**Background**
Small factories that make gauges, instruments and appliances still drive many of their screws by hand. Torque varies, and screws get left out. They need a desktop screw-driving robot that one operator loads and starts. The first job is the back of a 60 mm pressure gauge, held face down. We expect to build 300 a year. We are a small machine builder with milling, turning, sheet-metal work, welding and electrical assembly. Suppliers cast, mould, extrude, grind, plate and coat for us, and make circuit boards.

**Goals**
- Travel of 300 mm sideways, 300 mm front to back and 100 mm vertically.
- Speeds of 600 mm/s horizontally and 300 mm/s vertically.
- Carry 10 kg of work and fixture, and 5 kg on the vertical carriage including the driver.
- Take loose screws, up to M3 x 12, and drive them at 0.3 to 1.6 N m and up to 900 rpm.
- Push on the bit with 100 N for a tight screw when the air is at 0.5 MPa, but with less than half of that while a screw starts.
- Report any screw that is not both seated and tight.

**Constraints**
- Bench space at most 650 mm wide and 700 mm deep, with plugs, hoses and all moving parts.
- Mass at most 70 kg, so that two people can place it.
- Work in its holder stands up to 40 mm above the fixture plate and must pass freely under the machine.
- Supply: 220 V, at most 360 W, and shop air at 0.4 to 0.6 MPa.
- An emergency stop must take power from all motors, release the air pressure and keep the vertical carriage from dropping.
- Dry indoor assembly room.

The designer's answer:

**What the machine has to withstand**

x runs to the right, y to the rear and z up from the bench. Three loads matter:
- The table ramps at 3 m/s² with 10 kg of payload and 1.4 kg of its own: 11.4 x 3 = 34 N, about 44 N with friction.
- The bit pushes down with 100 N, so the head is pushed up by as much.
- The vertical carriage hangs 5 kg and about 0.7 kg of its own, or 56 N, on its drive.

**Who moves: table, bridge or arm**

1. The work moves in Y on a table, and the head moves in X on a fixed bridge. A travelling bridge would carry the 10.5 kg of X carriage and loaded head, plus beam and uprights, and would need driving on both sides so as not to rack. The table moves 11.4 kg with one belt on the centreline.
2. The beam stands on two uprights. A cantilever of the same section and length sags sixteen times as far under an end load as a simply supported beam does at mid-span (L³/3 against L³/48).
3. The base is a box, 430 x 485 mm, with its deck 130 mm above the bench. A 20 mm steel plate of that area weighs 33 kg, almost half the mass allowed, and houses nothing. Aluminium side profiles joined by three steel bars leave room for the electrics.

**Fast axes and a strong axis**

4. X and Y use 15 mm toothed belts and NEMA 23 steppers. A 20-tooth pulley moves 60 mm a turn, so 600 mm/s is 600 rpm. There the motor gives 0.8 N m, or 0.8/0.00955 = 84 N, against 44 N needed. A screw of 16 mm lead would have to turn at 2,250 rpm, where a stepper has little torque left.
5. Z uses a ball screw of 16 mm lead. At 300 mm/s (1,125 rpm) the motor's 0.5 N m gives 2π x 0.5 x 0.9/0.016 = 177 N against 56 N of weight. At standstill it holds about 420 N. The belt drive would hold 126 N, little more than the 106 N that the cylinder's 121 N at 0.6 MPa leaves after the head's own 15 N. The screw can be driven backwards by the weight, so this motor has a brake.
6. X, Y and Z each run on two size 12 rails, 50 mm apart, with four blocks. Belt and pulleys lie in a trough between the rails, which keeps the table low. Covers lie over the X and Y rails, and the carriages reach round them.

**Picking and driving one screw**

7. A turntable feeder on a shelf at the right presents single screws, and suction holds each in the nozzle. Blowing screws through a tube loses because short ones tumble. The pick point is at x = 126 mm, within the bit's range of -159 to 141 mm.
8. The nozzle must rest on the work while the bit goes on, so the driver has its own slide. A 16 mm air cylinder of 50 mm stroke moves it: 201 mm² x 0.5 MPa = 100 N.
9. A spring between cylinder and slide gives 19 N fitted and 47 N after 16 mm of float. The driver's 0.8 kg adds 8 N. With the nozzle's tip not yet lifted, the bit meets a screw held in it 8 mm before the cylinder's end, so the screw starts under 19 + 8 x 28/16 + 8 = 41 N. For a tight one, Z goes further down, closes the float on its shoulder and passes on the whole thrust.
10. The nozzle's stainless tip slides 12 mm against a light spring. With the tip down, the bit can pass it by 6 mm.
11. The driver is a bought 30 V inline tool with a slip clutch. A sensor behind the slide shows, while the float is open, that the screw is seated, and the driver signals torque. Only both together count as good.

**Power, air and the stop**

12. Four supplies, three drives, a safety relay and the control board sit on a 6 mm aluminium tray that spreads their heat. A 60 mm fan blows out at the rear.
13. The stop button's two contacts feed the relay. It opens the mains of the motor, driver and feeder supplies, the 36 V, the brake's 24 V and the valves' 24 V. The brake then sets and a dump valve vents the air. The fan shares the valves' 24 V, since its motor would otherwise run on in a stop. A dump valve on a socket that stays live would keep the air on, so the board's sockets for valves and fan have a pitch of 3.96 mm and all the others 2.5 mm.
14. Cables climb inside the right upright and cross to the head in a drag chain of 43 mm bend radius. Air tubes pass behind the upright and join them.

**Making 300 a year**

- Extruded 6063, sawn and milled: sides, uprights, beam, Y bed, Z body, carriages and ribbed covers. The sides alone use 2 x 0.47 x 300 = 282 m a year, enough for sections of our own. The sections carry the troughs, ledges and cable rooms; milling adds seats, holes and openings.
- Milled 6061: end pieces, clamps, tool plate, driver slide, nozzle arm, fixture plate and nest.
- Laser-cut plate and sheet: decks, tray, shelf, floor, rear panel and console. The console is also bent and welded.
- Turned: push rod, nozzle, cap, tip and idler pins.
- Edges: left as sawn, milled or laser-cut, they can cut a hand. The drawings call for a break of 0.3 to 0.5 mm wherever a hand can reach. The mill cuts it where it can, and the rest is done by hand. The model shows it on the fixture plate, nest, tool plate, decks, rear strip, upright caps, shelf and shelf post.
- Bought: rails, motors, belts, ball screw, cylinder, valves, driver, feeder, screen, supplies and drives.

**Putting it together and getting back in**

1. Dowel and bolt the sides to the cross bars.
2. Build the Y axis on its bed and bolt it to the bars; add the end plates, rear panel and console.
3. Fit the floor with the wired tray, then the feet.
4. Hang the beam with its X axis between the uprights; slide the X cover in from the side.
5. Add the Z unit, then the driver head.
6. Fit chain, valves, regulator, shelf and feeder; lay cables and tubes.
7. Connect the plugs through the open deck bays. Slide in both decks and fit the rear strip.
8. Fit fixture and nest; teach the points.

For service the rear strip comes off, and each deck slides 435 mm back and lifts out. The belt clamps unscrew from the carriages' ends, so a belt comes out while its carriage stays on.

**Check against the brief**

- Travel 300 x 300 x 100 mm: met. The last 27 mm of X lie above the feeder shelf, so at most 273 mm serve the work.
- Speeds: met by the torque figures above.
- 10 kg and 5 kg: met by the drives' force, and by the guides: the 103 N of X carriage and loaded head, taken as if all hung at the bit, 161 mm before the X rails, loads a block with 103 x 161/(2 x 50) = 166 N of its 3.9 kN.
- M3 x 12, 0.3 to 1.6 N m, 900 rpm: met by the driver's rating; feeding to be tested.
- 100 N push: not shown. Thrust and the driver's weight give 108 N, but seal friction of a tenth of the thrust, usual in so small a cylinder, leaves 98 N. A 20 mm bore (157 N) must be worked out. At 0.4 MPa the 16 mm bore gives 80 N. Starting push 41 N: met on paper as long as the nozzle's tip is lifted by less than 4 mm; to be tested.
- Reporting bad screws: missed under the whole thrust. The closed float keeps the slide at least 16 - 12 = 4 mm above its drawn height, and the seat sensor switches about 3 mm below it, so a good screw counts as bad. A second sensor higher up, or a reading once Z has lifted, must be worked out; the rest is to be tested.
- Width: met without the guard, about 575 of 650 mm from the chain's bend at the left end of travel to the feeder's knob.
- Depth: met without the guard, 621 of 700 mm over the cables, with 119 mm behind the inlet for the mains plug and 134 mm behind the air fitting for its hose.
- Mass: met without the guard, 60 of 70 kg.
- Work height 40 mm: met; 51 mm is free under the Z housing's screw heads.
- 360 W: 184 W for the motors, 23 for logic and brake, 15 for the feeder and 60 for the driver make 282 W, or 332 W at 85 % efficiency. Not shown: only 28 W are left, on an assumed efficiency, and screen, brake, valves and fan take 21.7 of the 23 W. The draw of board, relay and sensors and each supply's losses must be added up, then measured.
- Emergency stop: missed, because the driver's own slide can sink within its 50 mm stroke once the air is gone. A rod lock that grips by spring when the air goes must hold the cylinder's rod. With the driver up, only 7 mm is free between the cylinder's nose and the rod's nut, so the lock's room on the head is to be worked out. Power and air are met by the circuit, which takes power from every motor, the fan's too, and vents the air. It also sets the Z brake, which must hold 56 x 0.016/2π = 0.14 N m; its torque is still to be specified. To be tried at commissioning.

Weak spots I accept, save where a change is named:
- X and Y have no encoder, so a lost step shows only at the next homing.
- Block wipers and covers are the only seals, which suits a dry room.
- The beam's back is closed only by a thin screwed sheet, so its twist under the bit's push is to be measured.
- Nothing in the design keys the control board's sockets of one pitch against each other, so the leads are labelled and tried.
- Guarding is missed: a hand can be crushed at the head. The machine must bring its own guard, with a door switch in series with the stop button's two contacts; its mass, its room, the homing after each opening and the wear of the relay, which then switches the mains of three supplies at every loading, are to be worked out.

The model that follows has no guard, no rod lock and no seat sensing under the whole thrust yet. All three hold up its release.

design.py (build123d, millimetres) builds the pieces and their assembly, and ends with product, the parts list, where each made piece names the folder of its shop programs. Its other words: bodies: what moves as one, the first standing still; joins: how the copies of a body hold; joints: a tree, each at 0 in the pose drawn; stops: copies that meet at the end of a range; loops: pins that close a linkage; couples: gears, screws, belts and cables; springs: their two ends; cables: drawn only; order: each copy with the way it comes from, and how far; show: about six seconds of the product at work; carries: the load of its use; yearly: how many are made in a year; spec: the ratings, loads, sizes and flows of such a product; drives: what moves each axis; tools: tool points with their payload; unit: two parts of one bought reducer or screw. Part 1 of 5:

FILE: design.py
"""Desktop screw-driving robot: table (Y), bridge (X), head (Z), air slide, driver and feeder."""

from functools import cache
from math import atan2, ceil, cos, degrees, dist, pi, radians, sin, tan

from build123d import *


# Heights are given from the bench. Pieces of one unit share that unit's datum (see "Datums").

# ---------------------------------------------------------------- Threads
PITCH = {3: 0.5, 4: 0.7, 5: 0.8, 6: 1, 8: 1.25}
TAP_DRILL = {3: 2.5, 4: 3.3, 5: 4.2, 6: 5, 8: 6.8}
CLEARANCE = {3: 3.4, 4: 4.5, 5: 5.5, 6: 6.6, 8: 9}  # ISO 273, medium
COUNTERBORE = {3: (6, 3.2), 4: (8, 4.5), 5: (9.5, 5.5), 6: (11, 6.5)}  # diameter and depth, for ISO 4762
FLAT_HEAD = 2.24  # head of ISO 10642 over its thread
STANDOFF_D, CLINCH_D, STUD_D = {3: 4.2, 4: 7.1}, {3: 4.2, 4: 5.4}, 4  # holes for self-clinching standoffs, nuts and M4 studs
LEAD_IN, PRESS = 0.4, 0.02  # a pressed seat is so much under size, and a dowel's other hole so much over
EDGE_BREAK = 0.4  # drawn on the plates that hands meet most; the drawings call for 0.3 to 0.5 wherever a hand can reach
UPRIGHT_PIN, BAR_PIN, SMALL_PIN = (6, 16, 6.5), (5, 16, 6), (4, 12, 4)  # ISO 2338 dowels: diameter, length and how far they stand out

# ---------------------------------------------------------------- Base
BASE_W, BASE_L, DECK = 430, 485, 130
HALF = BASE_W / 2
FOOT_D, FOOT_H, FEET_Y = 40, 15, (30, 440)
FLOOR_T, FLOOR_FRONT = 3, -84
SILL = FOOT_H + FLOOR_T
END_T, DECK_T = 15, 12  # front and rear plates
SIDE_W, SIDE_L = 24, BASE_L - END_T
SIDE_WALL, WEBS, WEB_T = 5, (40, 94), 14  # webs that take the screws
FLANGE_W, FLANGE_T, FLANGE_SCREW = 40, 10, 32  # foot of the side profile
LEDGE_W, LEDGE_T = 10, 6  # under the deck's edges
T_SLOT = 14  # from the outer face
FLOOR_SCREWS_Y = (90, 235, 380)
BAR_W, BAR_T, BARS_Y = 40, 20, (48, 225, 345)  # cross bars
BAR_L, BAR_SCREW, BED_DOWEL = BASE_W - 2 * SIDE_W, 10, 24
DECK_SCREWS_X, DECK_SCREW_Z = (90, 156), DECK - DECK_T / 2  # pins in front, screws behind
STRIP_SCREW, STRIP_GAP, DECK_SLIDE = 35, 0.3, 435  # with the rear strip off, each deck slides so far back and lifts out
REAR_WINDOW, REAR_MID = (340, 66), 71
PANEL_T = 2  # console, rear panel and other steel sheet
BEND_R = 2

# ---------------------------------------------------------------- Console
CONSOLE_TOP, SLOPE, SLOPE_L, CONSOLE_RETURN = 20, 53, 113, 22  # return flange
CONSOLE_FRONT = -CONSOLE_TOP - SLOPE_L * cos(radians(SLOPE))
CONSOLE_LIP = DECK - SLOPE_L * sin(radians(SLOPE))
CONSOLE_SCREWS = [(x, -END_T / 2) for x in (-175, -58, 58, 175)]
CONSOLE_NUTS = [(x, CONSOLE_FRONT + 15) for x in (-150, 0, 150)]
STOP_AT, START_AT, FEED_AT, SCREEN_AT = (-170, -68), (-96, -68), (168, -68), (56, -57)  # across and down the slope
BUTTON_HOLES = [(STOP_AT, 22.3), (START_AT, 22.3), (FEED_AT, 16.2)]  # IEC 60947-5-1 cut-outs
BEZEL, SCREEN, SCREEN_WINDOW = (170, 108, 2), (113, 85), (140, 90)
SCREEN_STUDS = (78, 35)

# ---------------------------------------------------------------- Electrics in the base
TRAY_W, TRAY_Y, TRAY_Z, TRAY_T = 340, (8, 440), 23, 6
TRAY_TOP = TRAY_Z + TRAY_T
TRAY_POSTS = [(x, y) for x in (-160, 160) for y in (15, 432)] + [(-43, 205), (42, 205)]
EAR = 9  # mounting ear at each end of a unit
UNITS = {  # length, width, height, and each copy's x, y and turn
    "Motor supply": (215, 115, 30, [(-108, 262, 90)]),
    "Logic supply": (99, 82, 30, [(-124, 80, 90)]),
    "Feeder supply": (62, 51, 28, [(135, 65, 90)]),
    "Driver supply": (130, 70, 38, [(0, 295, 90)]),
    "Stepper drive": (100, 76, 34, [(108, y, 180) for y in (170, 255, 340)]),
    "Stop relay": (60, 90, 42, [(0, 165, 90)]),
    "Mains filter": (60, 45, 30, [(-110, 410, 0)]),
}
BOARD, BOARD_AT, BOARD_HOLES, BOARD_LIFT = (160, 100, 1.6), (15, 65), (75, 45), 8
PLUGS = {  # sockets on the board: 3.96 pitch for the three valves and the fan, 2.5 for all others
    "supply": (-70, 22), "relay": (-70, 2), "fan": (-70, -12), "stop": (-58, -40), "start": (-38, -40), "screen": (30, -40), "feed": (54, -40),
    "y home": (-56, 40), "x home": (-41, 40), "head": (-20, 40), "y drive": (18, 40), "x drive": (38, 40), "z drive": (58, 40),
    "cylinder valve": (70, 26), "vacuum valve": (70, 15), "dump valve": (70, 4), "driver": (70, -10), "feeder": (70, -26),
}
EARTH_BAR, EARTH_AT, EARTH_WAYS, EARTH_BAR_SCREW = (116, 9, 9), (96, 400), (12, 7.5), 52  # ways: their number and pitch
BAR_EARTH_X, SIDE_EARTH, DECK_EARTH_Y, BED_EARTH_Y = -100, (395, WEBS[0]), 15, 380  # a tapped hole in a bare spot of each piece round the mains wiring
FRONT_EARTH, REAR_EARTH, EARTH_ENGAGED = (120, 100), (180, 45), 6.5
FLOOR_EARTH, PANEL_EARTH, CONSOLE_EARTH = (-90, 458), (-90, 0), (-192, CONSOLE_FRONT + 15)  # a stud in each painted sheet
INLET_X, FAN_X, GLAND_X = -130, 70, 140
FAN, FAN_T, FAN_HOLE = 60, 15, 25

# ---------------------------------------------------------------- Size 12 rails (MGN12C) and NEMA 23 motors
RAIL_W, RAIL_H, RAIL_PITCH, RAIL_SEAT = 12, 8, 25, 3.5  # seat: under the screw's head
BLOCK_W, BLOCK_L, BLOCK_H, BLOCK_HOLES = 27, 34.7, 13, (10, 7.5)
GAUGE = 25  # from the middle of an axis to each rail
SEATS, SHOULDER = GAUGE + RAIL_W / 2, 2  # the rails lie against these shoulders
BLOCK_SEAT = (-GAUGE - BLOCK_W / 2 - 0.5, GAUGE + BLOCK_W / 2)  # under a carriage: the blocks at +x lie against its wall
MOTOR, MOTOR_HOLE, MOTOR_PILOT, MOTOR_FLANGE, MOTOR_SHAFT = 57, 47.14 / 2, 38.1, 5, (8, 21)
MOTOR_L, Z_MOTOR_L = 56, 106
SHAFT_FLAT = 3.5  # from the axis

# ---------------------------------------------------------------- Belt axes: x across, y toward the motor, z up from the rail seats
STROKE, AXIS_END, CARRIAGE_L = 300, 215, 90
RAIL_L, RAIL_HOLES, BLOCK_AT = 410, 17, 27
TROUGH, TROUGH_FLOOR, BED_BACK = 18, -18, -24
WEB_TOP = BLOCK_H + 8
PULLEY_TEETH, BELT_PITCH, PULLEY_D, PULLEY_FLANGE = 20, 3, 18.34, 22.5  # HTD 3M
MM_A_TURN = PULLEY_TEETH * BELT_PITCH
MOTOR_AT, Y_BELT, X_BELT = 185, 861, 810
Y_IDLER_AT, X_IDLER_AT = (MOTOR_AT - (belt - MM_A_TURN) / 2 for belt in (Y_BELT, X_BELT))  # pulley and idler have the same teeth
BELT_W, BELT_T, BELT_MID, PULLEY_W = 15, 1.2, -7.5, 18  # the belt's back; its teeth stand 1.2 more
BELT_Z = (BELT_MID - BELT_W / 2, BELT_MID + BELT_W / 2)
PULLEY_SCREW_Z, TOOTH, BELT_SQUEEZE = -19.5, (1.7, 1.3), 0.15  # the clamp's grooves are narrower than the belt's 1.75 teeth
CLAMP_L, CLAMP_TEETH, CLAMP_FACE, CLAMP_STEP, CLAMP_BACK = 28, 9, -PULLEY_D / 2, -5, 6
CLAMP_TAIL, CLAMP_LUG_T, CLAMP_SCREWS = 5, 5, [(x, (BLOCK_H + WEB_TOP) / 2) for x in (-5.5, 2.5)]
JAW_X, JAW_TOP, HEEL_BACK, HEEL_Z, CLAMP_PLATE_SCREWS = (-14, CLAMP_FACE - BELT_T + BELT_SQUEEZE), 2.6, -11, (0.3, 12.5), [(-8, 5), (8, 5)]
SLOT_WASHER = (5.3, 15, 1.2)  # ISO 7093, over the tensioners' slots
PIN_PRESS, PIN_COLLAR, IDLER_BEARING = (6, 11), 7.5, (5, 11, 5)  # 685 bearings
SENSOR_Z, SENSOR_HOLE, SENSOR_BASE, SENSOR_WAY = 5, 10, 3, (-39, AXIS_END - 6)
FLAG_T, FLAG_FOOT, FLAG_L, FLAG_DEPTH, FLAG_NECK, FLAG_SCREWS = 1, (11, 20), 29, 11, 4, [(6.5, 4), (6.5, 16)]
FLAG_AT, BUFFERS_AT, BUFFER_D = CARRIAGE_L / 2 - FLAG_FOOT[1], [(x, 17) for x in (-GAUGE, GAUGE)], 8  # a buffer over each rail stops the flag short of the sensor's floor

# ---------------------------------------------------------------- Y axis and table
Y_MID, Y_SEAT, TABLE_AT = 235, DECK - SHOULDER, -130
Y_W, Y_TOP, Y_END_T, Y_BLOCK_T = 110, 30, 6, 20
Y_FRONT = Y_END_T - Y_MID
BED_SCREW = 48.5
COVER_T, COVER_BEAD, COVER_SCREW = 3, 8, (51, 25.5)
RIB_PITCH, RIB_W, RIB_DEPTH = 2.5, 1.2, 0.5
IDLER_BAR, TENSION_BOLT, IDLER_BAR_SLOT = (96, 16, 18), (42, 10.5), 35
WING, WING_TOP, WING_SCREWS = (56.5, 68), 39, (62, 21)
FIXTURE, FIXTURE_GRID = (175, 138, 8), 37
NEST, NEST_SCREWS, NEST_DOWELS = (72, 90, 25), (28.5, 38), [(-14, 38), (14, -38)]  # dowels
NEST_SUNK = 7.5  # its screws end inside the fixture plate
GAUGE_D, GAUGE_AT, NEST_DEPTH, STEM_D, NEST_GROOVE = 59, -5, 15, 13, (4, 2)
NEST_BORE, NEST_MOUTH, NEST_TAPER = GAUGE_D + 0.6, GAUGE_D + 4.6, 11  # the gauge drops in down a taper

# ---------------------------------------------------------------- Bridge
UPRIGHT_W, UPRIGHT_Y, BRIDGE_TOP, CAP_T = 30, 370, 458, 10
UPRIGHT_D, UPRIGHT_TOP = BASE_L - UPRIGHT_Y, BRIDGE_TOP - CAP_T
UPRIGHT_WALL, UPRIGHT_ROOM, UPRIGHT_VOIDS = 6, 19, ((22, 58), (70, 107))
UPRIGHT_SCREWS, UPRIGHT_DOWEL = (10, 64), 40  # from the front face
UPRIGHT_SEAM, SEAM_W = 15, 1.2  # a groove down the inner face
CAP_SCREWS = [(24.5, y) for y in (27, 53, 75, 102)] + [(6.5, 10)]
CABLE_WAY, CABLE_WINDOW, CABLE_WINDOWS_Z = 83, (22, 36), (67, 408)
X_SEAT, X_MID, HEAD_X = 393, 410, -123
BEAM_HALF, BEAM_WALL, BEAM_BACK, BEAM_SEAM = BRIDGE_TOP - X_MID, 5, -90, -30
BEAM_PORTS = [(30, -14.5), (-30, -14.5), (-38, -77)]
BEAM_DOWELS = [(x, -7) for x in (-23.5, 23.5)]
BEAM_COVER_SCREWS = [(x, y) for x in (-38, 38) for y in (-170, 0, 170)]
X_COVER_H, X_COVER_SCREWS = 76, (237, 21)
X_EAR, X_LIP, X_FACE = (39, 44), (22, 27), 35  # carriage round the cover
X_IDLER_BLOCK, X_IDLER_SLOT, X_TENSION = (60, 24, 12), 22.5, 10
BEAM_GROMMET, BACK_GROMMET, GROMMET_D, LEAD_GROMMET_D = (198, 459), (192, 412), 28, 7  # those at the back
VALVE_Y, VALVES_Z, VALVE, VALVE_SCREW = 419, (361, 263), (18, 27, 55), 17
REGULATOR_AT, REGULATOR, REGULATOR_SCREW = (434, 155), 40, 14
DUMP_VALVE_L, DUMP_COIL = 30, (22, 32)
VALVE_LEADS = [(100, z) for z in (VALVES_Z[0], VALVES_Z[1] - 18, REGULATOR_AT[1] + 36)]

# ---------------------------------------------------------------- Drag chain, 15 x 30 inside
LINK_PITCH, LINK_H, LINK_ROOM, LINK_PLATE, LINK_BAR = 28, 20, 30, 2, 2.5
CHAIN_Y, CHAIN_START, CHAIN_END, CHAIN_BEND = 430, 157, -56, 43  # its last pin is given from the head
LINK_SWING = (-3, 45)
LINKS, RESTING_LINKS = 18, 7  # the first links never leave the beam
CHAIN_END_SCREWS = (19, 8)

# ---------------------------------------------------------------- Z axis: from the ball screw's axis
Z_W, Z_FRONT, Z_BACK, Z_BOTTOM, Z_TOP = 90, -44, 23, 240, 570
Z_WALL, Z_CAP_T, Z_FOOT_T, Z_CAP_BACK = 2.5, 8, 10, 30
Z_SEAT, Z_ROOM, Z_VOID, Z_NOTCH = -24, (28, 18), (32, 15), 33
Z_LAND, Z_RIB = (17.5, 0.5), 8  # half width and height of the bearing block's land, milled with the rail seats
Z_CAP_SCREWS = [(x, y) for x in (-38, 38) for y in (-19, 0, 19)]  # set back from the wall that the carriage's ears pass
Z_FOOT_SCREWS = [(x, y) for x, y in Z_CAP_SCREWS if y]
Z_MOUNT, Z_MOUNT_LOW = (37, 28), 13  # to the X carriage: two screws above, and two between the dowels below
Z_COVER_W, Z_COVER_SCREW = 73, 21
Z_RAIL_L, Z_RAIL_HOLES, Z_RAIL_MID, Z_BLOCKS = 200, 8, 352, (292, 348)
Z_DOWN, Z_UP = 20, 80
Z_CARRIAGE, Z_WEB_T, Z_EAR, Z_FLARE = (272, 430), 6, (38, 41), (-57, -49)  # the ears run 1.5 clear of body and cover
Z_FLAG_AT = 335
SCREW_D, SCREW_LEAD, NUT_D, NUT_PCD, NUT_SEAT = 16, 16, 32, 42, 278
NUT_BRACKET_T, NUT_NECK, NUT_BRACKET_SCREW, NUT_FLOAT = 16, 10.5, 5.5, 0.3
NUT_BRACKET_BACK = 14.5  # it passes the heads of the body's lower screws as it squeezes the upper buffer
THRUST_BEARING, BEARING_BLOCK, BEARING_BORE = (10, 26, 8), (394, 414), 21
THRUST_PROUD = 0.3  # the pair stands out of its seat, so that the retainer always clamps it
RETAINER_T, RETAINER_SCREWS, BEARING_BLOCK_SCREW, BEARING_BLOCK_DOWEL = 3, (13, 12), (14, 400), (22, 408)
PILLAR, PILLAR_X, PILLAR_DOWEL = (8, 30), 23.5, -10
MOTOR_PLATE, COUPLING = (455, 463), (424, 454)
REAR_COVER_SCREW, JUNCTION_AT, MOTOR_LEADS, Z_LEAD = 10, (-37, 510), (10, 500), (-32, 472)
JUNCTION_L, JUNCTION_SOCKETS = 42, (4, 10)
EJECTOR, EJECTOR_Y, EJECTOR_SCREWS = (58, 20, 19), 5, (8, 26)

# ---------------------------------------------------------------- Tool plate: from the middle of its front face
TOOL_W, TOOL_T, TOOL_Z = 96, 8, (250, 433)
TOOL_SCREWS = [(x, z) for x in (-44, 44) for z in (378, 418)]
TOOL_DOWELS = [(x, z + 20) for x, z in TOOL_SCREWS[::2]]
BIT_AT, CYLINDER_AT = (-9, -38), (25, -21)
AIR_RAIL_L, AIR_RAIL_HOLES, AIR_RAIL_MID, AIR_BLOCK = 110, 4, 360, 338
KEYED, KEY_ROOM = 1.5, 0.3  # rail and block each lie against the +x wall of a groove so deep, and so much wider
AIR_DOWN, AIR_UP, FLOAT, NOZZLE_LIFT = 12, 38, 16, 12  # for screws up to M3 x 12
SEAT_SENSOR, SEAT_SENSOR_AT, SEAT_SENSOR_SCREWS = (8, 28, 9), (-28, 371), (9, 19)  # its screws are given from its sensing face
BRACKET_Z, BRACKET_SCREW = (423, 431), 10
CYLINDER_PORTS, THROTTLE_LEANS = (443, 531), (0, 30)
DRIVER_D, DRIVER_CLAMP, DRIVER_CLAMP_W, CLAMP_CAP_T, CLAMP_GAP = 32, (354, 374), 48, 19, 2
DRIVER_CLAMP_SCREWS = [(x, z) for x in (-19.5, 19.5) for z in (359, 369)]
SLIDE_T, TAB = 6, (321, 329)
FLOAT_SPRING = (14.5, 1.4, 35, 46)  # outside, wire, fitted and free length: 19 to 47 N
ARM_Z, ARM_W, ARM_FLANGE, ARM_SCREW = (252, 268), 20, (46, 8), 17
ARM_DOWEL = 10
NOZZLE_Z, NOZZLE_D, NOZZLE_H, STEM, NOZZLE_PORT = 228, 22, 14, 12, 10
NOZZLE_SPRING = (9, 0.7, 23, 37)  # 5 to 9.5 N, against 4 N of suction
TIP_D, TIP_L, BIT_D, BIT_L, BIT_TIP = 8, 28, 4, 100, 206

# ---------------------------------------------------------------- Feeder and shelf
SHELF_X, SHELF_D, SHELF_T, SHELF_TOP = (114, 310), 140, 8, 161
POST_BOTTOM, POST_SCREW, SHELF_SCREWS = 82, 45, (-52, 0, 52)
POST_HOLE, WASHER_T = 8.5, 1.6  # wide holes let the pick point be set under the bit's path
GUSSET, GUSSET_AT, GUSSET_SCREWS = (86, 34, 4), 64, (7, 20)  # length, root, tip
FEEDER, FEEDER_X, FEEDER_LIFT, FEEDER_STEP, FEEDER_DECK = (188, 110, 128), 120, 6, (71, 63), 52
FEEDER_CLIPS_X, CLIP, CLIP_T, CLIP_HOLES = (39, 163), (22, 15, 19), 1.5, (6, 9.5, 13.5)
TURNTABLE_X, TURNTABLE_D = 21, 34

# ---------------------------------------------------------------- Datums
PANEL = Location(Plane((0, -CONSOLE_TOP, DECK), (1, 0, 0), (0, -sin(radians(SLOPE)), cos(radians(SLOPE)))))
REAR = Location(Plane((0, BASE_L + PANEL_T, REAR_MID), (1, 0, 0), (0, 1, 0)))
Y_AXIS = Pos(0, Y_MID, Y_SEAT)
X_AXIS = Location(Plane((0, X_SEAT, X_MID), (0, 0, 1), (0, -1, 0)))
TABLE, CARRIAGE = Y_AXIS * Pos(0, TABLE_AT), X_AXIS * Pos(0, -HEAD_X)
Z_AXIS = Pos(HEAD_X, X_SEAT - X_FACE - Z_BACK)
TOOL = Z_AXIS * Pos(0, Z_FLARE[0] - TOOL_T)
BIT, CYLINDER = TOOL * Pos(*BIT_AT), TOOL * Pos(*CYLINDER_AT)
FACING = Rot(90, 0, 0)  # z toward the operator, y up
Z_RAILS, AIR_RAIL = Z_AXIS * Pos(0, Z_SEAT) * FACING, TOOL * Pos(BIT_AT[0], KEYED) * FACING
SHELF = Pos(0, BIT.position.Y, SHELF_TOP)
FEEDER_AT = SHELF * Pos(FEEDER_X, 0, FEEDER_LIFT)
RIGHT, LEFT = Pos(HALF, UPRIGHT_Y), Pos(-HALF, UPRIGHT_Y)
FLIP = Rot(180, 0, 0)
UP, DOWN, FRONT, BACK, WEST, EAST = (0, 0, 1), (0, 0, -1), (0, -1, 0), (0, 1, 0), (-1, 0, 0), (1, 0, 0)


# ================================================================ Features


def corners(a, b, at=(0, 0)):
    return [(at[0] + i * a, at[1] + j * b) for i in (-1, 1) for j in (-1, 1)]


def row(count, pitch):
    return [(k - (count - 1) / 2) * pitch for k in range(count)]


def lowered(points, height):
    return [(x, z - height) for x, z in points]


def on_x(x, points, way=1):
    """Frames at (y, z) on a face that looks along way * X; on_y takes (x, z), and on_z (x, y)."""
    return [Location(Plane((x, y, z), (0, 0, 1), (way, 0, 0))) for y, z in points]


def on_y(y, points, way=1):
    return [Location(Plane((x, y, z), (0, 0, 1), (0, way, 0))) for x, z in points]


def on_z(z, points, way=1):
    return [Location(Plane((x, y, z), (1, 0, 0), (0, 0, way))) for x, y in points]


def span(size, mid=0):
    return mid - size / 2, mid + size / 2


def rect(x, y, mode=Mode.ADD, r=0):
    """A rectangle between two x and two y."""
    with Locations((sum(x) / 2, sum(y) / 2)):
        size = abs(x[1] - x[0]), abs(y[1] - y[0])
        RectangleRounded(*size, r, mode=mode) if r else Rectangle(*size, mode=mode)


def twin_rects(x, y, mode=Mode.ADD, r=0):
    """A rectangle and its mirror image across x = 0."""
    for side in (-1, 1):
        rect((side * x[0], side * x[1]), y, mode, r)


def box(x, y, z, mode=Mode.ADD):
    with Locations((sum(x) / 2, sum(y) / 2, sum(z) / 2)):
        Box(abs(x[1] - x[0]), abs(y[1] - y[0]), abs(z[1] - z[0]), mode=mode)


def nearest(sketch, points):
    return [sketch.vertices().sort_by_distance((*p, 0))[0] for p in points]


def section_along_y(sketch, y0, y1, mode=Mode.ADD):
    """Extrudes a section drawn in (x, z)."""
    extrude(Plane.XZ.offset(-y0) * sketch, y1 - y0, dir=(0, 1, 0), mode=mode)


@cache
def revolved(*profile):
    """A solid about z through (diameter, z) points."""
    with BuildPart() as part:
        with BuildSketch(Plane.XZ):
            Polygon(*[(d / 2, z) for d, z in profile], align=None)
        revolve(axis=Axis.Z)
    return part.part


def rounds(frames, *profile, mode=Mode.ADD):
    """Stands a round feature, given by (diameter, z) from one end to the other, on each frame."""
    feature = revolved((0, profile[0][1]), *profile, *[(0, profile[-1][1])] * bool(profile[-1][0]))
    with Locations(*frames):
        add(feature, mode=mode)


def groove(z, d, width):
    with Locations((0, 0, z)):
        add(revolved((d, 0), (d + 6, 0), (d + 6, width), (d, width)), mode=Mode.SUBTRACT)


def boss(frames, d, height):
    rounds(frames, (d, 0), (d, height))


def hole(frames, *profile):
    """A hole by (diameter, depth) points."""
    rounds(frames, *[(d, -depth) for d, depth in profile], mode=Mode.SUBTRACT)


def drilled(frames, d, depth):
    hole(frames, (d, 0), (d, depth))


def clear(frames, size, depth):
    drilled(frames, CLEARANCE[size], depth)


def counterbored(frames, size, depth):
    d, sunk = COUNTERBORE[size]
    hole(frames, (d, 0), (d, sunk), (CLEARANCE[size], sunk), (CLEARANCE[size], depth))


def countersunk(frames, size, depth):
    d = FLAT_HEAD * size
    hole(frames, (d, 0), (CLEARANCE[size], (d - CLEARANCE[size]) / 2), (CLEARANCE[size], depth))


def point(d, depth):
    """The end of a blind hole, as a 118 degree drill leaves it."""
    return (d, depth), (0, depth + d / 2 / tan(radians(59)))


def tapped(frames, size, engaged):
    """A blind thread for a screw that goes so far in."""
    thread = engaged + 2 * PITCH[size]
    hole(frames, (size, 0), (size, thread), (TAP_DRILL[size], thread), *point(TAP_DRILL[size], thread + 2 * PITCH[size]))


def tapped_through(frames, size, depth):
    drilled(frames, size, depth)


def fitted(frames, d, depth, blind=False):
    """An H7 bore with its lead-in; a blind one is drilled on past the reamer."""
    pilot = round(d) - 0.2
    end = [(pilot, depth), *point(pilot, depth + 0.5)] if blind else []
    hole(frames, (d + 2 * LEAD_IN, 0), (d, LEAD_IN), (d, depth), *end)


def dowel_seat(frames, pin, through=0):
    """The hole that a dowel is pressed into: blind, or through a wall so thick."""
    d, length, proud = pin
    fitted(frames, d - PRESS, through or length - proud + 0.5, blind=not through)


def dowel_hole(frames, pin, through=0):
    """The hole that slides over a dowel."""
    d, _, proud = pin
    fitted(frames, d + PRESS, through or proud + 0.5, blind=not through)


def earth_point(frames):
    """For an earth lug's screw; a spot of 14 round it is masked from the anodising."""
    tapped(frames, 4, EARTH_ENGAGED)


def slotted(frames, length, width, depth):
    """Slots that lie along each frame's y."""
    with BuildPart() as cutter:
        with BuildSketch():
            SlotOverall(length, width, rotation=90)
        extrude(amount=-depth)
    with Locations(*frames):
        add(cutter.part, mode=Mode.SUBTRACT)


def window(frames, size, depth, r):
    with BuildPart() as cutter:
        with BuildSketch():
            RectangleRounded(*size, r)
        extrude(amount=-depth)
    with Locations(*frames):
        add(cutter.part, mode=Mode.SUBTRACT)


def hexagon(frames, across_flats, height, mode=Mode.ADD):
    with BuildPart() as prism:
        with BuildSketch():
            RegularPolygon(across_flats / 2, 6, major_radius=False)
        extrude(amount=height)
    with Locations(*frames):
        add(prism.part, mode=mode)


def angle_section(foot, leg, t, r):
    """A bent right angle with its outer corner at the origin, foot along x and leg along y."""
    with BuildSketch() as section:
        Polygon((0, 0), (foot, 0), (foot, t), (t, t), (t, leg), (0, leg), align=None)
        fillet(nearest(section, [(t, t)]), r)
        fillet(nearest(section, [(0, 0)]), r + t)
    return section.sketch


ORIGIN = [Location()]

# Hole patterns that two pieces share
END_SCREWS = [(side * (HALF - SIDE_W / 2), z) for side in (-1, 1) for z in WEBS]
DECK_SCREWS = [(side * x, DECK_SCREW_Z) for side in (-1, 1) for x in DECK_SCREWS_X]
STRIP_SCREWS = [(x, DECK_SCREW_Z) for x in (-STRIP_SCREW, STRIP_SCREW)]
BAR_SCREWS = [(y + k * BAR_SCREW, WEBS[1]) for y in BARS_Y for k in (-1, 1)]
BAR_DOWELS = [(y, WEBS[1]) for y in BARS_Y]
UPRIGHT_DOWELS = [(UPRIGHT_Y + UPRIGHT_DOWEL, z) for z in WEBS]
EARTH_BAR_SCREWS = [(x, EARTH_AT[1]) for x in span(2 * EARTH_BAR_SCREW, EARTH_AT[0])]
FLOOR_SCREWS = [(side * (HALF - FLANGE_SCREW), y) for side in (-1, 1) for y in FLOOR_SCREWS_Y]
FEET = [(side * (HALF - FLANGE_SCREW), y) for side in (-1, 1) for y in FEET_Y]
PANEL_SCREWS = [(x, z) for x in row(3, REAR_WINDOW[0] / 2 + 8) for z in span(REAR_WINDOW[1] + 12)]
UNIT_PLACES = {name: [Pos(x, y, TRAY_TOP) * Rot(0, 0, turn) for x, y, turn in unit[3]] for name, unit in UNITS.items()}
UNIT_SCREWS = [tuple((p * Pos(x, 0)).position)[:2] for name, places in UNIT_PLACES.items() for p in places for x in span(UNITS[name][0] + EAR)]
BOARD_SCREWS = [(x, y) for x in row(3, BOARD_HOLES[0]) for y in (-BOARD_HOLES[1], BOARD_HOLES[1])]
BOARD_POSTS = [(BOARD_AT[0] + x, BOARD_AT[1] + y) for x, y in BOARD_SCREWS]
BED_SCREWS = [(x, y - Y_MID) for x in (-BED_SCREW, BED_SCREW) for y in BARS_Y]
BED_END_SCREWS = [(x, BED_BACK / 2 + 2) for x in (-BED_SCREW, BED_SCREW)]
COVER_SCREWS = [(side * COVER_SCREW[0], COVER_SCREW[1]) for side in (-1, 1)]
TENSION_BOLTS = [(side * TENSION_BOLT[0], TENSION_BOLT[1]) for side in (-1, 1)]
RAIL_SCREWS = [(x, y) for x in (-GAUGE, GAUGE) for y in row(RAIL_HOLES, RAIL_PITCH)]
BLOCKS = corners(GAUGE, BLOCK_AT)
BLOCK_SCREWS = [p for block in BLOCKS for p in corners(*BLOCK_HOLES, block)]
MOTOR_SCREWS = corners(MOTOR_HOLE, MOTOR_HOLE)
SENSOR_SCREWS = [(x, SENSOR_Z) for x in (-SENSOR_HOLE, SENSOR_HOLE)]
FIXTURE_DOWELS = [(-WING_SCREWS[0], 0), (WING_SCREWS[0], 0)]
Z_RAIL_SCREWS = [(x, Z_RAIL_MID + z) for x in (-GAUGE, GAUGE) for z in row(Z_RAIL_HOLES, RAIL_PITCH)]
Z_BLOCK_SCREWS = [p for x in (-GAUGE, GAUGE) for z in Z_BLOCKS for p in corners(*BLOCK_HOLES, (x, z))]
NUT_SCREWS = corners(NUT_PCD / 2 * cos(radians(30)), NUT_PCD / 2 * sin(radians(30)))
NUT_BRACKET_SCREWS = [(x, NUT_SEAT + NUT_BRACKET_T / 2) for x in (-NUT_BRACKET_SCREW, NUT_BRACKET_SCREW)]
BEARING_BLOCK_SCREWS, BEARING_BLOCK_DOWELS = ([(-x, z), (x, z)] for x, z in (BEARING_BLOCK_SCREW, BEARING_BLOCK_DOWEL))
Z_UPPER_SCREWS, Z_LOWER_SCREWS, Z_DOWELS = ([(side * x, X_MID + up * Z_MOUNT[1]) for side in (-1, 1)] for x, up in ((Z_MOUNT[0], 1), (Z_MOUNT_LOW, -1), (Z_MOUNT[0], -1)))
PILLARS, PILLAR_DOWELS = ([(-PILLAR_X, y), (PILLAR_X, y)] for y in (0, PILLAR_DOWEL))
Z_COVER_TOP, Z_COVER_FOOT = ([(x, z) for x in (-Z_COVER_SCREW, Z_COVER_SCREW)] for z in (Z_TOP + Z_CAP_T / 2, Z_BOTTOM - Z_FOOT_T / 2))
REAR_COVER_TOP, REAR_COVER_FOOT = ([(x, z) for x in (-REAR_COVER_SCREW, REAR_COVER_SCREW)] for z in (Z_TOP + Z_CAP_T / 2, sum(MOTOR_PLATE) / 2))
INLET_SCREWS = [(x, 0) for x in span(40, INLET_X)]
JUNCTION_SCREWS = [(JUNCTION_AT[0], z) for z in span(JUNCTION_L + 8, JUNCTION_AT[1])]
AIR_RAIL_SCREWS = [(BIT_AT[0], AIR_RAIL_MID + z) for z in row(AIR_RAIL_HOLES, RAIL_PITCH)]
ARM_SCREWS, ARM_DOWELS = ([(side * x, sum(ARM_Z) / 2) for side in (-1, 1)] for x in (ARM_SCREW, ARM_DOWEL))
BRACKET_SCREWS = [(x, sum(BRACKET_Z) / 2) for x in (-BRACKET_SCREW, BRACKET_SCREW)]
CLIPS = [Pos(FEEDER_X + x, side * FEEDER[1] / 2) * Rot(0, 0, side * 90) for side in (-1, 1) for x in FEEDER_CLIPS_X]
CLIP_SCREWS = [(CLIP_HOLES[1], y) for y in (-CLIP_HOLES[0], CLIP_HOLES[0])]


def zero_of(rising, low, high):
    while high - low > 1e-7:
        middle = (low + high) / 2
        low, high = (middle, high) if rising(middle) < 0 else (low, middle)
    return low


@cache
def chain_pins(travel):
    """(x, z) of the drag chain's pins: along the beam, round a half circle and back to the head, which has gone so far along X."""

    def track(s, run):
        turn = min(max(s - run, 0) / CHAIN_BEND, pi)
        return CHAIN_START - min(s, run) - CHAIN_BEND * sin(turn) + max(s - run - pi * CHAIN_BEND, 0), BRIDGE_TOP + LINK_H / 2 + CHAIN_BEND * (1 - cos(turn))

    def pins(run):
        s = [k * LINK_PITCH for k in range(int(run / LINK_PITCH) + 1)]
        while len(s) <= LINKS:
            last = track(s[-1], run)
            s.append(zero_of(lambda t: dist(track(t, run), last) - LINK_PITCH, s[-1], s[-1] + 2 * LINK_PITCH))
        return [track(t, run) for t in s]

    return pins(zero_of(lambda run: HEAD_X + travel + CHAIN_END - pins(run)[-1][0], 0, BASE_W))


def chain_headings(travel):
    pins = chain_pins(travel)
    return [abs(degrees(atan2(b[1] - a[1], b[0] - a[0]))) for a, b in zip(pins, pins[1:])]


def chain_bends(travel):
    """The angle at each link's first pin, by the link's number."""
    headings = chain_headings(travel)
    return {k: headings[k - 2] - headings[k - 1] for k in range(2, LINKS + 1)}


CHAIN = [Pos(x, CHAIN_Y, z) * Rot(0, -heading, 0) * FLIP for (x, z), heading in zip(chain_pins(0), [*chain_headings(0), 0])]  # x along each link, z into the bend
CHAIN_TOP = (Z_AXIS.inverse() * CHAIN[-1]).position
CHAIN_SHELF = CHAIN_TOP.Z - LINK_H / 2
CHAIN_FIXED_SCREWS = [(CHAIN_START + CHAIN_END_SCREWS[0], CHAIN_Y + side * CHAIN_END_SCREWS[1]) for side in (-1, 1)]
CHAIN_MOVING_SCREWS = [(CHAIN_TOP.X + CHAIN_END_SCREWS[0], CHAIN_TOP.Y + side * CHAIN_END_SCREWS[1]) for side in (-1, 1)]


# ================================================================ Base


def side_profile():
    """The right-hand extrusion with the holes that both sides have; x = 0 is its outer face."""
    with BuildSketch() as section:
        rect((-SIDE_W, 0), (SILL, DECK))
        rect((-FLANGE_W, 0), (SILL, SILL + FLANGE_T))
        rect((-SIDE_W - LEDGE_W, 0), (DECK - DECK_T - LEDGE_T, DECK - DECK_T))
        for room in ((SILL + SIDE_WALL, WEBS[0] - WEB_T / 2), (WEBS[0] + WEB_T / 2, WEBS[1] - WEB_T / 2), (WEBS[1] + WEB_T / 2, DECK - 15)):
            rect((SIDE_WALL - SIDE_W, -SIDE_WALL), room, Mode.SUBTRACT, 2)
        rect(span(8, -T_SLOT), (DECK - 4, DECK), Mode.SUBTRACT)  # slot 8 for T-nuts
        rect(span(13, -T_SLOT), (DECK - 10, DECK - 3), Mode.SUBTRACT, 1)
        fillet(nearest(section, [(0, DECK), (0, SILL)]), 1)
    with BuildPart() as part:
        section_along_y(section.sketch, 0, SIDE_L)
        counterbored(on_x(0, BAR_SCREWS), 6, SIDE_W)
        tapped(on_x(0, [(UPRIGHT_Y + y, z) for y in UPRIGHT_SCREWS for z in WEBS]), 6, 12)
        dowel_seat(on_x(0, UPRIGHT_DOWELS), UPRIGHT_PIN)
        dowel_seat(on_x(-SIDE_W, BAR_DOWELS, -1), BAR_PIN)
        earth_point(on_x(-SIDE_W, [SIDE_EARTH], -1))
        for y, way in ((0, -1), (SIDE_L, 1)):
            tapped(on_y(y, [(-SIDE_W / 2, z) for z in WEBS], way), 6, 12)
        tapped_through(on_z(SILL, [(-FLANGE_SCREW, y) for y in FLOOR_SCREWS_Y], -1), 5, FLANGE_T)
        tapped_through(on_z(SILL, [(-FLANGE_SCREW, y) for y in FEET_Y], -1), 8, FLANGE_T)
    return part.part


def make_left_side():
    with BuildPart() as part:
        mirror(side_profile(), Plane.YZ)
    return part.part


def make_right_side():
    with BuildPart() as part:
        add(side_profile())
        window(on_x(0, [(UPRIGHT_Y + CABLE_WAY, CABLE_WINDOWS_Z[0])]), CABLE_WINDOW[::-1], SIDE_W, 7)  # cable way
        tapped(on_x(0, [(SHELF.position.Y + y, WEBS[1]) for y in (-POST_SCREW, POST_SCREW)]), 6, 12)
    return part.part


def make_cross_bar():  # carries the Y bed
    with BuildPart() as part:
        Box(BAR_L, BAR_W, BAR_T)
        for side in (-1, 1):
            tapped(on_x(side * BAR_L / 2, [(-BAR_SCREW, 0), (BAR_SCREW, 0)], side), 6, 12.5)
            dowel_hole(on_x(side * BAR_L / 2, [(0, 0)], side), BAR_PIN)
        tapped_through(on_z(BAR_T / 2, [(-BED_SCREW, 0), (BED_SCREW, 0)]), 5, BAR_T)
        dowel_seat(on_z(BAR_T / 2, [(BED_DOWEL, 0)]), BAR_PIN)
        earth_point(on_z(-BAR_T / 2, [(BAR_EARTH_X, 0)], -1))
    return part.part


def make_front_plate():  # behind the console
    with BuildSketch() as outline:
        rect(span(BASE_W - 10), (SILL, DECK - PANEL_T))
        twin_rects((20, HALF - SIDE_W - 4), (WEBS[0] - 4, WEBS[1] - 8), Mode.SUBTRACT, 8)
    with BuildPart() as part:
        section_along_y(outline.sketch, -END_T, 0)
        clear(on_y(-END_T, END_SCREWS, -1), 6, END_T)
        dowel_seat(on_y(0, DECK_SCREWS), SMALL_PIN)
        earth_point(on_y(0, [FRONT_EARTH]))
        tapped(on_z(DECK - PANEL_T, CONSOLE_SCREWS), 4, 8)
    return part.part


def make_rear_plate():
    with BuildSketch() as outline:
        rect(span(BASE_W), (SILL, DECK - DECK_T - STRIP_GAP))
        rect(span(REAR_WINDOW[0]), span(REAR_WINDOW[1], REAR_MID), Mode.SUBTRACT, 8)
    with BuildPart() as part:
        section_along_y(outline.sketch, -END_T, 0)
        counterbored(on_y(0, END_SCREWS), 6, END_T)
        tapped(on_y(0, [(x, REAR_MID + z) for x, z in PANEL_SCREWS]), 4, 8)
        earth_point(on_y(-END_T, [REAR_EARTH], -1))
    return part.part


def make_rear_strip():  # shuts the decks in
    with BuildPart() as part:
        box(span(BASE_W), (-END_T, 0), (DECK - DECK_T, DECK))
        chamfer(part.edges(), EDGE_BREAK)
        counterbored(on_y(0, DECK_SCREWS + STRIP_SCREWS), 4, END_T)
    return part.part


DECK_MID = (Y_W / 2 + BAR_L / 2) / 2


def make_deck():
    """Lies on ledges, and is the hatch over the electrics."""
    holes = [(x - DECK_MID, DECK_SCREW_Z - DECK) for x in DECK_SCREWS_X]
    with BuildPart() as part:
        box(span(BAR_L / 2 - Y_W / 2 - 0.4), span(SIDE_L), (-DECK_T, 0))
        chamfer(part.edges(), EDGE_BREAK)
        hole(on_y(-SIDE_L / 2, holes, -1), (SMALL_PIN[0] + 0.2, 0), *point(SMALL_PIN[0] + 0.2, SMALL_PIN[2] + 2))
        tapped(on_y(SIDE_L / 2, holes), 4, 9.5)
        earth_point(on_z(-DECK_T, [(0, DECK_EARTH_Y - SIDE_L / 2)], -1))
    return part.part


def make_floor():
    with BuildPart() as part:
        with BuildSketch():
            rect(span(BASE_W - 4), (FLOOR_FRONT, BASE_L - 2), r=4)
            with Locations((0, FLOOR_FRONT / 2)), GridLocations(12, 0, 23, 1):
                SlotOverall(36, 4, rotation=90, mode=Mode.SUBTRACT)  # air inlet
        extrude(amount=FLOOR_T)
        clear(on_z(FLOOR_T, FLOOR_SCREWS), 5, FLOOR_T)
        clear(on_z(FLOOR_T, FEET), 8, FLOOR_T)
        clear(on_z(FLOOR_T, CONSOLE_NUTS), 4, FLOOR_T)
        drilled(on_z(FLOOR_T, TRAY_POSTS), STANDOFF_D[4], FLOOR_T)
        drilled(on_z(FLOOR_T, [FLOOR_EARTH]), STUD_D, FLOOR_T)
    return part.part


def make_tray():  # carries the electrics and spreads their heat
    with BuildPart() as part:
        with BuildSketch():
            rect(span(TRAY_W), TRAY_Y, r=4)
        extrude(amount=TRAY_T)
        clear(on_z(TRAY_T, TRAY_POSTS), 4, TRAY_T)
        tapped_through(on_z(TRAY_T, UNIT_SCREWS + EARTH_BAR_SCREWS), 4, TRAY_T)
        drilled(on_z(TRAY_T, BOARD_POSTS), STANDOFF_D[3], TRAY_T)
    return part.part


def make_rear_panel():
    with BuildPart() as part:
        with BuildSketch():
            RectangleRounded(REAR_WINDOW[0] + 30, REAR_WINDOW[1] + 26, 4)
            rect(span(28, INLET_X), span(48), Mode.SUBTRACT, 2)  # IEC 60320 C14 inlet with fuse and switch
            for x in row(7, 7):  # fan guard
                with Locations((FAN_X + x, 0)):
                    SlotOverall(2 * (26**2 - x**2) ** 0.5, 4, rotation=90, mode=Mode.SUBTRACT)
        extrude(amount=-PANEL_T)
        clear(on_z(0, PANEL_SCREWS + corners(FAN_HOLE, FAN_HOLE, (FAN_X, 0))), 4, PANEL_T)
        drilled(on_z(0, INLET_SCREWS), CLINCH_D[3], PANEL_T)
        drilled(on_z(0, [PANEL_EARTH]), STUD_D, PANEL_T)
        drilled(on_z(0, [(GLAND_X, 0)]), 12.3, PANEL_T)
    return part.part


CONSOLE_LINE = [(0, DECK), (-CONSOLE_TOP, DECK), (CONSOLE_FRONT, CONSOLE_LIP), (CONSOLE_FRONT, SILL), (CONSOLE_FRONT + CONSOLE_RETURN, SILL)]


def console_outline(inset):
    """The console seen from the side, in (y, z), so far inside its skin."""
    line = [(0, DECK - inset), (-CONSOLE_TOP + inset * tan(radians(SLOPE / 2)), DECK - inset),
            (CONSOLE_FRONT + inset, CONSOLE_LIP - inset * tan(radians(45 - SLOPE / 2))), (CONSOLE_FRONT + inset, SILL + inset), (0, SILL + inset)]
    with BuildSketch() as outline:
        Polygon(*line, align=None)
        fillet(nearest(outline, line[1:4]), BEND_R + PANEL_T - inset)
    return outline.sketch


def make_console():
    with BuildSketch() as section:
        add(console_outline(0))
        add(console_outline(PANEL_T), mode=Mode.SUBTRACT)
        rect((CONSOLE_LINE[-1][0], 0), (SILL, SILL + PANEL_T), Mode.SUBTRACT)
    with BuildPart() as part:
        extrude(Plane.YZ * section.sketch, HALF, both=True)
        clear(on_z(DECK, CONSOLE_SCREWS), 4, PANEL_T)
        drilled(on_z(SILL + PANEL_T, CONSOLE_NUTS), CLINCH_D[4], PANEL_T)
        drilled(on_z(SILL + PANEL_T, [CONSOLE_EARTH]), STUD_D, PANEL_T)
        for at, d in BUTTON_HOLES:
            drilled([PANEL * Pos(*at)], d, PANEL_T)
        window([PANEL * Pos(*SCREEN_AT)], SCREEN_WINDOW, PANEL_T, BEND_R)
        clear([PANEL * Pos(*at) for at in corners(*SCREEN_STUDS, SCREEN_AT)], 3, PANEL_T)
    return part.part


def make_console_cheek():
    with BuildPart() as part:
        with BuildSketch():
            add(console_outline(PANEL_T))
            rect((CONSOLE_LINE[-1][0] + 0.5, 0), (SILL, SILL + PANEL_T))
        extrude(amount=PANEL_T)
    return part.part


def make_control_board():
    with BuildPart() as part:
        with BuildSketch():
            Rectangle(*BOARD[:2])
        extrude(amount=BOARD[2])
        drilled(on_z(BOARD[2], BOARD_SCREWS), 3.2, BOARD[2])
    return part.part


# ================================================================ What the two belt axes share


def belt_axis_holes(idler_at):
    tapped(on_z(0, RAIL_SCREWS), 3, 4.5)
    motor = Pos(0, MOTOR_AT)
    hole([motor * Pos(0, 0, BED_BACK) * FLIP], (MOTOR_PILOT + 0.1 + 2 * LEAD_IN, 0), (MOTOR_PILOT + 0.1, LEAD_IN), (MOTOR_PILOT + 0.1, 2), (25, 2), (25, TROUGH_FLOOR - BED_BACK))
    tapped([motor * frame for frame in on_z(BED_BACK, MOTOR_SCREWS, -1)], 4, 7)
    slotted(on_z(TROUGH_FLOOR, [(0, idler_at)]), 17, 11, TROUGH_FLOOR - BED_BACK)
    drilled(on_z(SHOULDER, [SENSOR_WAY]), 5.5, SHOULDER - BED_BACK)  # for the sensor's lead


def carriage_holes():
    tapped(on_y(-CARRIAGE_L / 2, CLAMP_SCREWS, -1), 4, 7)
    counterbored(on_z(WEB_TOP, BLOCK_SCREWS), 3, WEB_TOP - BLOCK_H)
    tapped_through(on_z(WEB_TOP, [(x, FLAG_AT + y) for x, y in FLAG_SCREWS]), 3, WEB_TOP - BLOCK_H)


CLAMP_LUG = (-CARRIAGE_L / 2 - CLAMP_LUG_T, -CARRIAGE_L / 2)


def make_belt_clamp():
    """Takes nine teeth of the endless belt. Its tail is screwed to the carriage's end, so that it comes out with the belt while the carriage stays on."""
    with BuildPart() as part:
        box((CLAMP_STEP, CLAMP_BACK), span(CLAMP_L), (BELT_Z[0], BLOCK_H))
        box((CLAMP_FACE, CLAMP_STEP), span(CLAMP_L), BELT_Z)
        box((CLAMP_STEP, CLAMP_BACK), (CLAMP_LUG[1], 0), (CLAMP_TAIL, BLOCK_H))
        box((CLAMP_FACE, CLAMP_BACK), CLAMP_LUG, (CLAMP_TAIL, WEB_TOP))
        with BuildSketch(Plane.XY.offset(BELT_Z[0])), Locations((CLAMP_FACE, 0)), GridLocations(0, BELT_PITCH, 1, CLAMP_TEETH):
            SlotOverall(2 * TOOTH[1], TOOTH[0])
        extrude(amount=BELT_W, mode=Mode.SUBTRACT)
        clear(on_y(CLAMP_LUG[0], CLAMP_SCREWS, -1), 4, CLAMP_LUG_T)
        clear(on_x(CLAMP_BACK, CLAMP_PLATE_SCREWS), 3, CLAMP_BACK - CLAMP_STEP)
    return part.part


def make_clamp_plate():
    """The jaw on the belt's back: with its heel screwed home, it squeezes the back from 1.2 to 1.05."""
    with BuildSketch() as section:
        rect(JAW_X, (BELT_Z[0], JAW_TOP))
        rect((HEEL_BACK, CLAMP_STEP), HEEL_Z)
    with BuildPart() as part:
        section_along_y(section.sketch, *span(CLAMP_L))
        tapped_through(on_x(CLAMP_STEP, CLAMP_PLATE_SCREWS), 3, CLAMP_STEP - HEEL_BACK)
    return part.part


JOURNAL_D, JOURNAL_END = IDLER_BEARING[0] - 0.01, PIN_COLLAR + PULLEY_W  # the inner rings stand still, and slide on between collar and clip
IDLER_PIN = [(5.4, -PIN_PRESS[1]), (PIN_PRESS[0] + 0.03, 1 - PIN_PRESS[1]), (PIN_PRESS[0] + 0.03, 0), (8, 0), (8, PIN_COLLAR - 1), (6.8, PIN_COLLAR - 0.4), (6.8, PIN_COLLAR),
             (JOURNAL_D, PIN_COLLAR), (JOURNAL_D, JOURNAL_END + 1.6), (4.2, JOURNAL_END + 2)]
CLIP_GROOVE = (4, 0.8)  # DIN 6799


def make_idler_pin():
    with BuildPart() as part:
        rounds(ORIGIN, *IDLER_PIN)
        groove(JOURNAL_END, *CLIP_GROOVE)
    return part.part

ROLLER_RIM, ROLLER_BORE, ROLLER_SEAT = 1, 9.5, IDLER_BEARING[1] - 0.01  # N7


def toothed_wheel(z):
    """HTD 3M teeth between two flanges, from z up."""
    boss([Pos(0, 0, z)], PULLEY_FLANGE, PULLEY_W)
    with BuildSketch() as gaps:
        Circle(PULLEY_FLANGE)
        Circle(PULLEY_D / 2, mode=Mode.SUBTRACT)
        with PolarLocations(PULLEY_D / 2 - 0.3, PULLEY_TEETH):
            Circle(0.95)
    extrude(Pos(0, 0, z + ROLLER_RIM) * gaps.sketch, PULLEY_W - 2 * ROLLER_RIM, mode=Mode.SUBTRACT)


def make_idler_roller():
    with BuildPart() as part:
        toothed_wheel(0)
        drilled([Pos(0, 0, PULLEY_W)], ROLLER_BORE, PULLEY_W)
        fitted([Pos(0, 0, PULLEY_W), FLIP], ROLLER_SEAT, IDLER_BEARING[2])
    return part.part


def make_home_flag():
    """Its foot lies under z = 0, and the blade passes through the sensor's slot."""
    with BuildPart() as part:
        section_along_y(Pos(-FLAG_T / 2, 0) * mirror(angle_section(FLAG_FOOT[0], FLAG_DEPTH, FLAG_T, FLAG_T), Plane.XZ, mode=Mode.PRIVATE), 0, FLAG_FOOT[1])
        box(span(FLAG_T), (0, FLAG_L), (-FLAG_DEPTH, -FLAG_NECK))
        clear(on_z(0, FLAG_SCREWS), 3, FLAG_T)
    return part.part


# ================================================================ Y axis and table

BED_SLOT = (9, BAR_PIN[0] + PRESS, BAR_PIN[2] + 0.5)  # the rear dowel only sets the bed square


def make_y_bed():
    ledge = DECK - DECK_T - Y_SEAT
    with BuildSketch() as section:
        rect(span(Y_W), (BED_BACK, SHOULDER))
        rect(span(Y_W + 2 * LEDGE_W), (ledge - LEDGE_T, ledge))
        rect(span(2 * SEATS), (0, SHOULDER), Mode.SUBTRACT)
        rect(span(2 * TROUGH), (TROUGH_FLOOR, 4), Mode.SUBTRACT, 2)
        twin_rects((30, 42), (TROUGH_FLOOR, -6), Mode.SUBTRACT, 2)
    with BuildPart() as part:
        section_along_y(section.sketch, Y_FRONT, AXIS_END)
        belt_axis_holes(Y_IDLER_AT)
        counterbored(on_z(SHOULDER, BED_SCREWS), 5, SHOULDER - BED_BACK)
        tapped_through(on_z(SHOULDER, [(x, Y_IDLER_AT) for x in (-IDLER_BAR_SLOT, IDLER_BAR_SLOT)]), 5, 8)
        tapped(on_y(Y_FRONT, BED_END_SCREWS, -1), 4, 10)
        tapped(on_y(AXIS_END, BED_END_SCREWS), 4, 10)
        dowel_hole(on_z(BED_BACK, [(BED_DOWEL, BARS_Y[0] - Y_MID)], -1), BAR_PIN)
        slotted(on_z(BED_BACK, [(BED_DOWEL, BARS_Y[-1] - Y_MID)], -1), *BED_SLOT)
        earth_point(on_z(BED_BACK, [(BED_SCREW, BED_EARTH_Y - Y_MID)], -1))
    return part.part


def make_y_front_end():
    with BuildPart() as part:
        box(span(Y_W), (-Y_END_T, 0), (BED_BACK, Y_TOP))
        countersunk(on_y(-Y_END_T, BED_END_SCREWS, -1), 4, Y_END_T)
        countersunk(on_y(-Y_END_T, COVER_SCREWS, -1), 3, Y_END_T)
        clear(on_y(-Y_END_T, TENSION_BOLTS, -1), 4, Y_END_T)
    return part.part


def make_y_rear_end():
    with BuildPart() as part:
        box(span(Y_W), (0, Y_BLOCK_T), (BED_BACK, Y_TOP))
        counterbored(on_y(Y_BLOCK_T, BED_END_SCREWS), 4, Y_BLOCK_T)
        counterbored(on_y(Y_BLOCK_T, COVER_SCREWS), 3, Y_BLOCK_T)
        tapped(on_y(Y_BLOCK_T, lowered(STRIP_SCREWS, Y_SEAT)), 4, 9.5)
        tapped(on_y(0, SENSOR_SCREWS, -1), 3, 5)
        tapped(on_y(0, BUFFERS_AT, -1), 4, 6)
    return part.part


def ribs(middle, count, face):
    """A band of fine grooves in the upper face of a cover's section."""
    with Locations(*[(middle + x, face) for x in row(count, RIB_PITCH)]):
        Rectangle(RIB_W, 2 * RIB_DEPTH, mode=Mode.SUBTRACT)


def make_y_cover():
    with BuildSketch() as section:
        rect(span(Y_W), (Y_TOP - COVER_T, Y_TOP))
        twin_rects((Y_W / 2 - COVER_BEAD, Y_W / 2), (Y_TOP - COVER_BEAD, Y_TOP))
        fillet(nearest(section, [(-Y_W / 2, Y_TOP), (Y_W / 2, Y_TOP)]), 1)
        for x in (-41, 0, 41):
            ribs(x, 8, Y_TOP)
    with BuildPart() as part:
        section_along_y(section.sketch, Y_FRONT, AXIS_END)
        tapped(on_y(Y_FRONT, COVER_SCREWS, -1), 3, 8.5)
        tapped(on_y(AXIS_END, COVER_SCREWS), 3, 8.5)
    return part.part


Y_PIN_SEAT, IDLER_BUFFERS = BELT_MID + PULLEY_W / 2 + PIN_COLLAR, [(x, 16) for x in (-17, 17)]
BAY_W, BAY_R, BAY_DEPTH, BAY_SEAT, CLAMP_RELIEF = 15, 3.2, 9, 0.5, 1.5  # a bay for each buffer, and between them room for the heads of the belt clamp's screws


def make_y_idler_bar():  # it backs off 2.5 to slacken the belt, and the two bolts in the end plate pull it up to 2 further
    top = SHOULDER + IDLER_BAR[2]
    with BuildPart() as part:
        box(span(IDLER_BAR[0]), span(IDLER_BAR[1]), (SHOULDER, top))
        with BuildSketch(Plane.XY.offset(top)):
            for x, _ in IDLER_BUFFERS:
                rect(span(BAY_W, x), (BAY_SEAT, IDLER_BAR[1]), r=BAY_R)
            rect([x for x, _ in IDLER_BUFFERS], (IDLER_BAR[1] / 2 - CLAMP_RELIEF, IDLER_BAR[1]))
        extrude(amount=-BAY_DEPTH, mode=Mode.SUBTRACT)
        drilled([Pos(0, 0, SHOULDER) * FLIP], 9, Y_PIN_SEAT - SHOULDER)
        fitted([Pos(0, 0, Y_PIN_SEAT) * FLIP], *PIN_PRESS)
        slotted(on_z(top, [(-IDLER_BAR_SLOT, 0), (IDLER_BAR_SLOT, 0)]), 10.5, 5.5, IDLER_BAR[2])
        tapped_through(on_y(-IDLER_BAR[1] / 2, TENSION_BOLTS, -1), 4, IDLER_BAR[1])
        tapped_through(on_y(BAY_SEAT, IDLER_BUFFERS), 4, BAY_SEAT + IDLER_BAR[1] / 2)
    return part.part


def make_saddle():  # reaches round the Y cover
    with BuildSketch() as section:
        rect(span(2 * WING[1]), (BLOCK_H - SHOULDER, WING_TOP))
        rect(BLOCK_SEAT, (0, BLOCK_H), Mode.SUBTRACT)
        rect(span(2 * WING[0]), (WEB_TOP, WING_TOP + 2), Mode.SUBTRACT, 1)
    with BuildPart() as part:
        section_along_y(section.sketch, *span(CARRIAGE_L))
        carriage_holes()
        tapped(on_z(WING_TOP, corners(*WING_SCREWS)), 5, 9.5)
        fitted(on_z(WING_TOP, FIXTURE_DOWELS), 5 - PRESS, 7, blind=True)
    return part.part


def make_fixture_plate():
    grid = [(x, y) for x in row(5, FIXTURE_GRID) for y in row(4, FIXTURE_GRID) if abs(x) > FIXTURE_GRID or abs(y) > FIXTURE_GRID]
    with BuildPart() as part:
        box(span(FIXTURE[0]), span(FIXTURE[1]), (0, FIXTURE[2]))
        chamfer(part.edges(), EDGE_BREAK)
        counterbored(on_z(FIXTURE[2], corners(*WING_SCREWS)), 5, FIXTURE[2])
        tapped_through(on_z(FIXTURE[2], grid), 4, FIXTURE[2])
        tapped_through(on_z(FIXTURE[2], corners(*NEST_SCREWS)), 5, FIXTURE[2])
        fitted(on_z(FIXTURE[2], NEST_DOWELS), 5 - PRESS, FIXTURE[2])
        fitted(on_z(0, FIXTURE_DOWELS, -1), 5 + PRESS, 4, blind=True)
    return part.part


def make_nest():
    """Holds a pressure gauge face down, with its stem toward the operator."""
    with BuildPart() as part:
        with BuildSketch():
            RectangleRounded(*NEST[:2], 4)
        extrude(amount=NEST[2])
        chamfer(part.faces().sort_by(Axis.Z)[-1].edges(), EDGE_BREAK)
        with BuildSketch(Plane.XY.offset(NEST[2])):
            with Locations((0, GAUGE_AT)):
                Circle(NEST_BORE / 2)
            rect(span(STEM_D + 1), (-NEST[1] / 2, GAUGE_AT))
            rect(span(22), (GAUGE_AT - GAUGE_D / 2 - 4.5, GAUGE_AT), r=3.5)
        extrude(amount=-NEST_DEPTH, mode=Mode.SUBTRACT)
        hole([Pos(0, GAUGE_AT, NEST[2])], (NEST_MOUTH, 0), (NEST_BORE, NEST_TAPER))
        box(span(NEST[0]), span(NEST_GROOVE[0], GAUGE_AT), (NEST[2] - NEST_GROOVE[1], NEST[2]), Mode.SUBTRACT)
        hole(on_z(NEST[2], corners(*NEST_SCREWS)), (COUNTERBORE[5][0], 0), (COUNTERBORE[5][0], NEST_SUNK), (CLEARANCE[5], NEST_SUNK), (CLEARANCE[5], NEST[2]))
        fitted(on_z(0, NEST_DOWELS, -1), 5 + PRESS, 5, blind=True)
    return part.part
